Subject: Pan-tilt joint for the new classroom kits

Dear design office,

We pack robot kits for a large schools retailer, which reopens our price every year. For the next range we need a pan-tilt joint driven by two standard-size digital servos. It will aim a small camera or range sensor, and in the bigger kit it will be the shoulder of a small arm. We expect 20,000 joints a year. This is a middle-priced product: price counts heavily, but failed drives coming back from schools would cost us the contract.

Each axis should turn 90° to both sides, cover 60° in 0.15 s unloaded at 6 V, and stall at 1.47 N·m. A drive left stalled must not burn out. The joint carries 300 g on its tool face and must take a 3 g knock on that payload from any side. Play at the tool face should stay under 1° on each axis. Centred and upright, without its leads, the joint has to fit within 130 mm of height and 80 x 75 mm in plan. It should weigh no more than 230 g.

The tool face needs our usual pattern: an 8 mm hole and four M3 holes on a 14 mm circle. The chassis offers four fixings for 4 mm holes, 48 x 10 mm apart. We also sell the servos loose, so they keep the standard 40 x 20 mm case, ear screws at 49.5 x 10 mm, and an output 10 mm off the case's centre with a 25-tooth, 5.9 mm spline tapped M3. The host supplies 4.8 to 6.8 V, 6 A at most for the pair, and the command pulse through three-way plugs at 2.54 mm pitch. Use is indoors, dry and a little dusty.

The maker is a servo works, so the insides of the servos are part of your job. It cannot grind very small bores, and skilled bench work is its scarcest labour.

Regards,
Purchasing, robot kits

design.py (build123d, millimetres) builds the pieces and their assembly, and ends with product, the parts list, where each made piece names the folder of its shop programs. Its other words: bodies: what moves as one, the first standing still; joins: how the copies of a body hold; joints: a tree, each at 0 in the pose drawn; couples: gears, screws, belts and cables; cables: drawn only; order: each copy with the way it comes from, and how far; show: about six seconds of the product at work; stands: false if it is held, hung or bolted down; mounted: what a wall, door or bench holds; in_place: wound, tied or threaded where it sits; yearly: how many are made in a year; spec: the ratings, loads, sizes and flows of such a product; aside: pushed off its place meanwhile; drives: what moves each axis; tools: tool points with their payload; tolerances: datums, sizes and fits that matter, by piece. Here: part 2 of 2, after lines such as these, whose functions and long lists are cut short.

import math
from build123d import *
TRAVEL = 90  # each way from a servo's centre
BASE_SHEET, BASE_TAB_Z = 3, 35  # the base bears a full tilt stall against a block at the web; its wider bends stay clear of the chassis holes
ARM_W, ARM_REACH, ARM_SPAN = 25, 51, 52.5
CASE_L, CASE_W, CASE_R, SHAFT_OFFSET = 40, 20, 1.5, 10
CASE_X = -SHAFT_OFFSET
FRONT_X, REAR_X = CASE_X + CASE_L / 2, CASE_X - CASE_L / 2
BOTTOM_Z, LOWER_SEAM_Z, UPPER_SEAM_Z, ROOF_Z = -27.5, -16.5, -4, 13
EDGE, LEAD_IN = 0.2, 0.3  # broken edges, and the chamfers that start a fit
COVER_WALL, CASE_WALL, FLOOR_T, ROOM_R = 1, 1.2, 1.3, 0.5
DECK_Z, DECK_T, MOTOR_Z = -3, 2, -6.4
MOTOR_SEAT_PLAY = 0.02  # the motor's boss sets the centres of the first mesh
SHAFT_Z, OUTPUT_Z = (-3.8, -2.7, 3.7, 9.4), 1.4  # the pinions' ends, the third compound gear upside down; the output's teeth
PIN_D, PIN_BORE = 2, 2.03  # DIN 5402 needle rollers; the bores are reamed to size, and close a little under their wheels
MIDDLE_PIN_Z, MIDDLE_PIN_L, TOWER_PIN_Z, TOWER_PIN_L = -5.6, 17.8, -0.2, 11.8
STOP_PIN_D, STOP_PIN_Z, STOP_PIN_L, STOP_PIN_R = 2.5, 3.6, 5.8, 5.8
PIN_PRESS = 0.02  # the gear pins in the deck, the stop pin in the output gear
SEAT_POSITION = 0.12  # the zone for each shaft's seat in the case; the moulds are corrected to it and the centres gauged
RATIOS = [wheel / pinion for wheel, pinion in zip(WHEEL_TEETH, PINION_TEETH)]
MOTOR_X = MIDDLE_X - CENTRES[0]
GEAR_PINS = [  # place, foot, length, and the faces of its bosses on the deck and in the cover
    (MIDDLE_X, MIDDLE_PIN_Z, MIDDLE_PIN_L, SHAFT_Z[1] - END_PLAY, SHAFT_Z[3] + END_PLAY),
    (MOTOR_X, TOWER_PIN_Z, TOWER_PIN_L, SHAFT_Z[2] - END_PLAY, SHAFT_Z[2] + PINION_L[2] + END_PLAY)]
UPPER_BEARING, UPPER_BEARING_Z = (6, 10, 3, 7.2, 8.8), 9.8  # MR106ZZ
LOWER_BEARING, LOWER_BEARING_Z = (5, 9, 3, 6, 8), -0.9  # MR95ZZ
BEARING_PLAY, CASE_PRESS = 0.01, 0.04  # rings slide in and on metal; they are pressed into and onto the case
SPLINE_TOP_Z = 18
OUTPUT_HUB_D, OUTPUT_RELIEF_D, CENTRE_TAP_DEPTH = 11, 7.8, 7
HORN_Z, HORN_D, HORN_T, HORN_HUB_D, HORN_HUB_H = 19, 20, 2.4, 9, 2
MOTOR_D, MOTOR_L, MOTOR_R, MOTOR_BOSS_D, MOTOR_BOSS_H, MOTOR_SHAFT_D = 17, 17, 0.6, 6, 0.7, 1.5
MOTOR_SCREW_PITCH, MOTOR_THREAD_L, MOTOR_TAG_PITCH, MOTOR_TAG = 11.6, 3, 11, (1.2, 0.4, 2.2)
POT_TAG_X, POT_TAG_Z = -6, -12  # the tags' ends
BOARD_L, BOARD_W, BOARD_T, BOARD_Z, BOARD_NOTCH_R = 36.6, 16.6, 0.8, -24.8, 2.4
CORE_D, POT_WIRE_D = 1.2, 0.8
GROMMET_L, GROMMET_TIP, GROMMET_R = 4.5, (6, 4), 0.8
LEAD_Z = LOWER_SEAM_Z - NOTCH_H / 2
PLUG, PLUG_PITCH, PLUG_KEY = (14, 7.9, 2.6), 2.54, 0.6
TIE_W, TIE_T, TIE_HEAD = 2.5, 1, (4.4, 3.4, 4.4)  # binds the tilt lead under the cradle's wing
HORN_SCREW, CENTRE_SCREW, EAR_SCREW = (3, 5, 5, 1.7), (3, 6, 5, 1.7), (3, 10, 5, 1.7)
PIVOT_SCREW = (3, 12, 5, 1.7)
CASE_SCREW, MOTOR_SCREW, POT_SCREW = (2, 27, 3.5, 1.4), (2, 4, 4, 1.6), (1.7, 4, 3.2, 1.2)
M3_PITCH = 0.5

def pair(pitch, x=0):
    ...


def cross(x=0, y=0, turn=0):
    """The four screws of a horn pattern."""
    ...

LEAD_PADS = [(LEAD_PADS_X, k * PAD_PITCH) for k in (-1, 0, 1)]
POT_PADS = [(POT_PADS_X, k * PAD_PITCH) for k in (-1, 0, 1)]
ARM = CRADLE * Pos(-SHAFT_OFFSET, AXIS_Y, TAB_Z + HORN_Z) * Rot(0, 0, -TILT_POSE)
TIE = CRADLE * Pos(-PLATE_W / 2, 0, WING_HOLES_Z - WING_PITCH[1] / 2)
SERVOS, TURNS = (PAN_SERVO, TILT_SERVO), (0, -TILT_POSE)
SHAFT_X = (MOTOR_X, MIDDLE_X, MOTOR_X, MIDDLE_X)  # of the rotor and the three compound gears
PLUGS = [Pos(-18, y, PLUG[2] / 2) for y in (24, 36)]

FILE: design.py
# ---------------------------------------------------------------- product


def point(place, x=0, y=0, z=0):
    return [round(v, 3) for v in (place * Pos(x, y, z)).position]


def way(place, x=0, y=0, z=0):
    return [round(v, 3) + 0 for v in (place * Pos(x, y, z)).position - place.position]


def named(n, *pieces):
    return [f"{piece}-{n}" for piece in pieces]


def several(piece, count, n):
    """The copies of a piece that the nth servo has count of."""
    return [f"{piece}-{count * (n - 1) + k + 1}" for k in range(count)]


def made(name, material, finish, **more):
    return {name: {"folder": name.lower().replace(" ", "_"), "material": material, "finish": finish, **more}}


def bought_screw(name, size, pitch, finish="nickel steel"):
    return {"bought": name, "material": "steel", "finish": finish,
            "threads": [{"male": True, "d": size[0], "pitch": pitch, "from": [0, 0, 0], "to": [0, 0, -size[1]]}]}


def locked_screw(size):
    return bought_screw(f"cross-recess small pan head screw M{size[0]}x{size[1]} with locking patch", size, M3_PITCH)


def needle(d, length):
    return {"bought": f"hardened needle roller DIN 5402 {d}x{length}", "material": "steel", "finish": "steel"}


def tapped(d, pitch, places, z0, z1):
    return [{"male": False, "d": d, "pitch": pitch, "from": [x, y, z0], "to": [x, y, z1]} for x, y in places]


def gauged(*seats):
    """The seats of the gear shafts, each as place, height and diameter; the case's seam and the two pins' seats are the datums."""
    seam = [CASE_X, (CASE_W - COVER_WALL) / 2, UPPER_SEAM_Z]
    rims = [point(Pos(x, d / 2, z)) for x, z, d in seats]
    return {"datums": [seam, *rims[:2]], "features": [{"at": rim, "position": SEAT_POSITION} for rim in rims]}


def bearing_rings(name, bought, grams):
    return {f"{name} {which} ring": {"bought": bought, "material": "steel", "finish": "steel", "grams": round(grams * share, 2)}
            for which, share in (("inner", 0.3), ("outer", 0.7))}


AXES = ("pan", "tilt")
LINKS = ("base", "pan stage", "arm")
BRACKETS = ("Base bracket-1", "Servo bracket-1")
SHAFTS = ("rotor", "first gear", "second gear", "third gear")
PINIONS = ("Motor pinion", "First pinion", "Second pinion", "Third pinion")
WHEELS = ("First wheel", "Second wheel", "Third wheel", "Output gear")


def fixed_parts(n):
    return [BRACKETS[n - 1], *named(n, "Top cover", "Middle case", "Bottom cover", "Label", "Grommet", "Control board", "Motor", "Potentiometer",
                   "Middle pin", "Tower pin", "Upper bearing outer ring", "Lower bearing inner ring"),
            *several("Case screw", 4, n), *several("Motor screw", 2, n), *several("Potentiometer screw", 2, n), *several("Ear screw", 4, n), *several("Ear nut", 4, n)]


def output_parts(n):
    # The rings on the output gear are slip fits that turn with it by friction only
    return [*named(n, "Output gear", "Coupler", "Stop pin", "Potentiometer shaft", "Upper bearing inner ring", "Lower bearing outer ring", "Horn", "Centre screw"),
            *several("Horn screw", 4, n)]


def gear_bodies(n):
    return {f"{AXES[n - 1]} {shaft}": named(n, *pieces) for shaft, pieces in zip(SHAFTS, zip(("Motor rotor", *WHEELS), PINIONS))}


def servo_joins(n):
    return [[*named(n, a, b), how] for a, b, how in [
        ("Motor pinion", "Motor rotor", "press"), *[(p, w, "press") for p, w in zip(PINIONS[1:], WHEELS)],
        ("Coupler", "Output gear", "press"), ("Coupler", "Potentiometer shaft", "press"), ("Stop pin", "Output gear", "press"),
        ("Lower bearing inner ring", "Middle case", "press"), ("Upper bearing outer ring", "Top cover", "press"),
        ("Middle pin", "Middle case", "press"), ("Tower pin", "Middle case", "press"),
        ("Control board", "Motor", "solder"), ("Label", "Top cover", "glue")]]


def servo_joints(n):
    axis, servo, turn = AXES[n - 1], SERVOS[n - 1], TURNS[n - 1]
    hinge = {"type": "hinge", "on": LINKS[n - 1], "axis": way(servo, z=1)}
    return [{"name": axis, **hinge, "moves": LINKS[n], "at": point(servo, z=HORN_Z), "range": [-TRAVEL - turn, TRAVEL - turn]},
            *[{"name": f"{axis} {shaft}", **hinge, "moves": f"{axis} {shaft}", "at": point(servo, x, 0, z)} for shaft, x, z in zip(SHAFTS, SHAFT_X, SHAFT_Z)]]


def servo_couples(n):
    chain = [*(f"{AXES[n - 1]} {shaft}" for shaft in SHAFTS), AXES[n - 1]]
    return [{"follows": chain[k], "drive": chain[k + 1], "ratio": -RATIOS[k], "between": named(n, PINIONS[k], WHEELS[k])} for k in (3, 2, 1, 0)]


def servo_groups(n):
    """How a servo goes together."""
    axis, servo = AXES[n - 1], SERVOS[n - 1]
    above, below, beside = way(servo, z=1), way(servo, z=-1), way(servo, y=1)

    def put(what, side, travel):
        return {"put": what, "from": side, "travel": travel}

    def group(name, first, *steps):
        return {"group": f"{axis} {name}", "steps": [{"put": first}, *steps]}

    def ready(name):
        return [f"@{axis} {name}"]

    return [
        group("motor", named(n, "Motor", "Motor rotor"), put(named(n, "Motor pinion"), above, 10)),
        *[group(SHAFTS[k], named(n, WHEELS[k - 1]), put(named(n, PINIONS[k]), side, 12)) for k, side in ((1, above), (2, above), (3, below))],
        group("output", named(n, "Output gear"), put(named(n, "Coupler"), below, 10), put(named(n, "Stop pin"), above, 20)),
        group("top", named(n, "Top cover"), put(named(n, "Upper bearing inner ring", "Upper bearing outer ring"), below, 25), put(named(n, "Label"), above, 10)),
        group("servo", named(n, "Middle case"),
              # The first gear is greased and held by its pinion while its pin is pressed in; the tower then keeps it on when the case is turned over
              put(ready("first gear"), beside, 25), put(named(n, "Middle pin", "Tower pin"), above, 20),
              put(named(n, "Lower bearing inner ring", "Lower bearing outer ring"), above, 10),
              put(ready("motor"), below, 30), put(several("Motor screw", 2, n), above, 20),
              put(named(n, "Potentiometer", "Potentiometer shaft"), below, 35), put(several("Potentiometer screw", 2, n), below, 25),
              # Each gear is greased as it goes in; the potentiometer stands at mid-track, and the stop pin toward the lead's end
              *[put(ready(name), above, 25) for name in ("second gear", "output", "third gear", "top")],
              put(named(n, "Grommet"), below, 15), put(named(n, "Control board"), below, 10),
              put(named(n, "Bottom cover"), below, 15), put(several("Case screw", 4, n), below, 35)),
    ]


# Electrics. One rail: 6 V (4.8 to 6.8), 6 A, from the host's servo controller, whose stop switch cuts it.
# Each plug (3 A) takes ground (brown), 6 V (red) and the command pulse (orange) through 22 AWG cores to its control board.
# There a bridge of four MOSFETs (over 10 A), each on a gate line of its own, drives or brakes the motor, whose tags are soldered
# into the board. A shunt and the microcontroller's comparator limit it to 2.9 A in a stall or reversal: 5.8 A for the pair.
# A 3.3 V, 250 mA regulator feeds the microcontroller and, by three wires, the 5 k potentiometer. There is no holding brake and no slip ring.
# The microcontroller's program closes the loop, trims the centre, clips commands to the travel, and cuts the bridge when the wiper
# is lost or the sensed current shows a stall of 3 s or a lasting overload; it is left out
def lead(n, route):
    """Three cores side by side from board to plug. A point of the route: body, place, heading, and the way across the lead."""
    servo, plug, link = SERVOS[n - 1], PLUGS[n - 1], LINKS[n - 1]
    cores = []
    for k, colour in zip((-1, 0, 1), ("orange", "red", "brown")):
        through = [[link, point(servo, *LEAD_PADS[k + 1], BOARD_Z + BOARD_T), way(servo, z=1)],
                   *[[link, point(servo, x, k * CORE_D, LEAD_Z), way(servo, x=1)] for x in (FRONT_X - CASE_WALL, FRONT_X + GROMMET_L)],
                   *[[body, list(Vector(at) + Vector(across).normalized() * k * CORE_D), list(heading)] for body, at, heading, across in route],
                   ["base", point(plug, 0, k * PLUG_PITCH), way(plug, x=1)]]
        cores.append({"d": CORE_D, "finish": f"{colour} plastic", "through": through})
    return cores


def potentiometer_wires(n):
    """Each lies in a loop, which lets the board be lifted for soldering."""
    servo, link, r = SERVOS[n - 1], LINKS[n - 1], 4 * POT_WIRE_D
    return [{"d": POT_WIRE_D, "finish": f"{colour} plastic", "through": [
        [link, point(servo, POT_TAG_X, y, POT_TAG_Z), way(servo, x=-1)], [link, point(servo, POT_TAG_X - r, y, POT_TAG_Z - r), way(servo, z=-1)],
        [link, point(servo, POT_TAG_X, y, POT_TAG_Z - 2 * r), way(servo, x=1)], [link, point(servo, x, y, BOARD_Z + BOARD_T), way(servo, z=-1)]]}
        for (x, y), colour in zip(POT_PADS, ("red", "white", "black"))]


FLAT, ON_EDGE = CORE_D / 2, 3 * CORE_D / 2  # heights of a lead that lies on the table
PAN_ROUTE = [  # back from behind the bracket's wing, and in a turn behind the base
    ("base", (17.7, 4.5, BASE_TAB_Z + LEAD_Z), (0, 1, 0), (0, 0, 1)),
    ("base", (8, 70, ON_EDGE), (0, 1, 0), (0, 0, 1)),
    ("base", (-18, 110, ON_EDGE), (-1, 0, 0), (0, 0, 1)),
    ("base", (-44, 70, ON_EDGE), (0, -1, 0), (0, 0, 1)),
    ("base", (-42, 42, ON_EDGE), (0.2, -1, 0), (0, 0, 1)),
]
TILT_ROUTE = [  # behind the tab, round the wing's edge and through the tie, 2.5 under the sweep of the arm's leg; then in a loop that allows the whole pan travel
    ("pan stage", (-30, -7.9, 67.8), (0, -1, -0.1), (0, 0.1, -1)),
    ("pan stage", (-29.7, -12.6, 62.3), (0, 0, -1), (0, 1, 0)),
    ("pan stage", (-30.3, -8.8, 54.1), (0.5, 1, -0.9), (-1.6, 1.7, 1)),
    *[("pan stage", point(TIE, 3 * CORE_D / 2, -FLAT, z), (0, 1, 0), (-1, 0, 0)) for z in (TIE_W / 2, -TIE_W)],
    ("pan stage", (-27.2, 17, 53.4), (0, 1, 0), (-1, 0, 0)),
    ("pan stage", (-26, 30, 56), (0.2, 1, 0.1), (-1, 0.2, 0)),
    ("base", (-12, 96, 51), (0, 0, -1), (0, 1, 0)),
    ("base", (-30, 56, FLAT), (-0.2, -1, 0), (1, -0.2, 0)),
]

CASE_PLASTIC = ("PA6-GF30", "#222224 plastic")
BRACKET_SHEET = ("aluminium 5052-H32", "#262527 paint")
MOTOR = "brushed DC motor 17 x 17, 6 V, 21200 rpm, 1.56 ohm, 7.8 mNm at 2.9 A, knurled shaft"
STALL = 1.47  # N m at the current limit: 7.8 mNm x 274 x 0.69, greased
TOOL = point(ARM, 0, ARM_REACH, -ARM_SPAN / 2)
POTENTIOMETER = "servo potentiometer 5 k linear, 220 degrees, D shaft"

product = {
    "name": "Servo pan-tilt joint",
    "yearly": 20000,
    "pieces": {
        **made("Base bracket", *BRACKET_SHEET), **made("Servo bracket", *BRACKET_SHEET), **made("U bracket", *BRACKET_SHEET),
        **made("Horn", "aluminium 6061-T6", "aluminium", threads=tapped(3, M3_PITCH, cross(), 0, -HORN_T)),
        **made("Top cover", *CASE_PLASTIC), **made("Middle case", *CASE_PLASTIC), **made("Bottom cover", *CASE_PLASTIC),
        **made("Label", "PET", "#e8401f plastic"),
        **made("Grommet", "rubber EPDM", "black rubber"),
        **made("Control board", "FR4", "green plastic"),
        **made("Motor pinion", "brass C360", "brass"),
        **made("First wheel", "brass C360", "brass"), **made("First pinion", "alloy steel 42CrMo4", "steel"),
        **made("Second wheel", "brass C360", "brass"), **made("Second pinion", "alloy steel 42CrMo4", "steel"),
        **made("Third wheel", "alloy steel 42CrMo4", "steel"), **made("Third pinion", "alloy steel 42CrMo4", "steel"),
        **made("Output gear", "brass C360", "brass", threads=tapped(3, M3_PITCH, [(0, 0)], SPLINE_TOP_Z, SPLINE_TOP_Z - CENTRE_TAP_DEPTH)),
        **made("Coupler", "acetal (POM)", "#e0c860 plastic"),
        "Motor": {"bought": MOTOR, "material": "steel", "finish": "zinc steel", "grams": 12, "threads": tapped(2, 0.4, pair(MOTOR_SCREW_PITCH), 0, -MOTOR_THREAD_L)},
        "Motor rotor": {"bought": MOTOR, "material": "steel", "finish": "steel", "grams": 6},
        "Potentiometer": {"bought": POTENTIOMETER, "finish": "black plastic", "grams": 1.2},
        "Potentiometer shaft": {"bought": POTENTIOMETER, "material": "steel", "finish": "steel", "grams": 0.7},
        "Stop pin": needle(STOP_PIN_D, STOP_PIN_L), "Middle pin": needle(PIN_D, MIDDLE_PIN_L), "Tower pin": needle(PIN_D, TOWER_PIN_L),
        **bearing_rings("Upper bearing", "ball bearing MR106ZZ 6x10x3", 0.7),
        **bearing_rings("Lower bearing", "ball bearing MR95ZZ 5x9x3", 0.6),
        **bearing_rings("Idler bearing", "flanged ball bearing F693ZZ 3x8x4", 0.95),
        "Case screw": bought_screw(f"cross-recess pan head tapping screw {CASE_SCREW[0]}x{CASE_SCREW[1]}", CASE_SCREW, -0.6),
        "Motor screw": {"bought": "ISO7045 M2x4"},  # set with thread locker
        "Potentiometer screw": bought_screw("cross-recess pan head tapping screw 1.7x4", POT_SCREW, -0.6),
        "Ear screw": locked_screw(EAR_SCREW),  # tightened to 0.2 N m
        "Ear nut": {"bought": "ISO4032 M3"},
        "Horn screw": locked_screw(HORN_SCREW),
        "Centre screw": locked_screw(CENTRE_SCREW),
        "Pivot screw": locked_screw(PIVOT_SCREW),
        "Lock washer": {"bought": "serrated lock washer DIN 6798 J M3", "material": "steel", "finish": "zinc steel"},
        "Pivot spacer": {"bought": "plain bearing spacer 3x4x1", "material": "steel", "finish": "steel"},
        "Pivot nut": {"bought": "ISO4032 M3"},
        "Plug": {"bought": "JR servo plug, 3 ways at 2.54, 3 A", "finish": "black plastic", "grams": 0.4},
        "Cable tie": {"bought": "nylon cable tie 2.5 x 100, cut short", "material": "PA6", "finish": "black plastic", "grams": 0.1},
    },
    "tolerances": {
        "Middle case": gauged(*[(x, z + EDGE, PIN_D - PIN_PRESS) for x, z, *_ in GEAR_PINS],
                              (0, LOWER_BEARING_Z + LOWER_BEARING[2] / 2, LOWER_BEARING[0] + CASE_PRESS),
                              (MOTOR_X, MOTOR_Z + MOTOR_BOSS_H, MOTOR_BOSS_D + MOTOR_SEAT_PLAY)),
        "Top cover": gauged(*[(x, z + length - EDGE, PIN_D) for x, z, length, *_ in GEAR_PINS],
                            (0, UPPER_BEARING_Z + UPPER_BEARING[2] / 2, UPPER_BEARING[1] - CASE_PRESS)),
    },
    "bodies": {
        "base": [*fixed_parts(1), "Plug-1", "Plug-2"],  # the plugs lie loose at the ends of their leads
        "pan stage": [*output_parts(1), *fixed_parts(2), *named(1, "Pivot screw", "Lock washer", "Pivot spacer", "Idler bearing inner ring", "Pivot nut", "Cable tie")],
        "arm": [*output_parts(2), "U bracket-1", "Idler bearing outer ring-1"],
        **gear_bodies(1), **gear_bodies(2),
    },
    "joins": [*servo_joins(1), *servo_joins(2), ["Cable tie-1", "Servo bracket-1", "tie"]],
    "joints": [*servo_joints(1), *servo_joints(2)],
    "couples": [*servo_couples(1), *servo_couples(2)],
    "drives": [{"joint": axis, "by": named(n, "Motor", "Motor rotor"), "rated": round(STALL / 3, 2), "peak": STALL, "speed": 464, "brake": False} for n, axis in enumerate(AXES, 1)],
    "tools": [{"on": "U bracket-1", "at": TOOL, "payload_kg": 0.3}],
    "cables": [*lead(1, PAN_ROUTE), *lead(2, TILT_ROUTE), *potentiometer_wires(1), *potentiometer_wires(2)],
    "order": [
        *servo_groups(1), *servo_groups(2),
        {"group": "cradle", "steps": [
            {"put": ["Servo bracket-1"]},
            {"put": ["Horn-1"], "from": [0, 0, -1], "travel": 10},
            {"put": several("Horn screw", 4, 1), "from": [0, 0, 1], "travel": 30}]},
        {"group": "arm", "steps": [
            {"put": ["U bracket-1"]},
            {"put": ["Idler bearing inner ring-1", "Idler bearing outer ring-1"], "from": [0, 1, 0], "travel": 10}]},
        # Each servo is driven to its centre before its horn goes on; a horn's four ways round set it within 1.8 degrees
        {"group": "tilt drive", "steps": [{"put": ["@tilt servo"]}, {"put": ["Horn-2"], "from": [0, -1, 0], "travel": 10}]},
        {"put": ["Base bracket-1"]},
        {"put": ["@pan servo"], "path": [[0, 0, 1], [0, 40, 0]]},  # from the open side, its grommet under the tab
        {"put": several("Ear screw", 4, 1), "from": [0, 0, 1], "travel": 30},
        {"put": several("Ear nut", 4, 1), "from": [0, 0, -1], "travel": 8},
        {"put": ["@cradle"], "from": [0, 0, 1], "travel": 15},
        {"put": ["Centre screw-1"], "from": [0, 0, 1], "travel": 35},
        {"put": ["Lock washer-1"], "from": [0, -1, 0], "travel": 45},
        {"put": ["Pivot screw-1"], "from": [0, -1, 0], "travel": 45},
        {"put": ["Pivot spacer-1"], "from": [0, 1, 0], "travel": 15},
        {"put": ["@arm"], "from": [0, 1, 0], "travel": 12},
        {"put": ["Pivot nut-1"], "from": [0, 1, 0], "travel": 10},
        # The arm slides 1 mm along its bearing to let the horn in. The horn is screwed on before the ears, so that the servo settles in line
        {"put": ["@tilt drive"], "path": [[0, 0, 22], [70, 0, 0]], "aside": {"U bracket-1": [0, -1, 0]}},
        {"put": [*several("Horn screw", 4, 2), "Centre screw-2"], "from": [0, -1, 0], "travel": 15},
        {"put": several("Ear screw", 4, 2), "from": [0, -1, 0], "travel": 35},
        {"put": several("Ear nut", 4, 2), "from": [0, 1, 0], "travel": 8},
        {"put": ["Cable tie-1"], "in_place": "tied"},
        {"put": ["Plug-1", "Plug-2"], "from": [0, 0, 1], "travel": 10},
    ],
    "show": [
        {"move": {"pan": -60, "tilt": -45}, "seconds": 1.2},
        {"move": {"pan": 60, "tilt": -45}, "seconds": 1.6},
        {"move": {"pan": 60, "tilt": 70}, "seconds": 1.2},
        {"move": {"pan": -30, "tilt": 40}, "seconds": 1.2},
        {"move": {"pan": 0, "tilt": 0}, "seconds": 0.8},
    ],
    "stands": False,
    "mounted": ["Base bracket-1"],  # bolted to the host by its wings, or by its flange before the pan servo goes in
    "spec": {
        "grams": 209,  # an estimate: two 58 g servos, brackets, horns and screws
        "volts": 6,
        "loads": [*[{"joint": axis, "newton_metres": STALL} for axis in AXES],
                  {"on": "U bracket-1", "newtons": 9, "way": [0, 1, 0], "at": TOOL}],  # the payload in a 3 g knock; the base's tabs bear the 29 N of a full tilt stall there at 0.83 of yield
    },
}
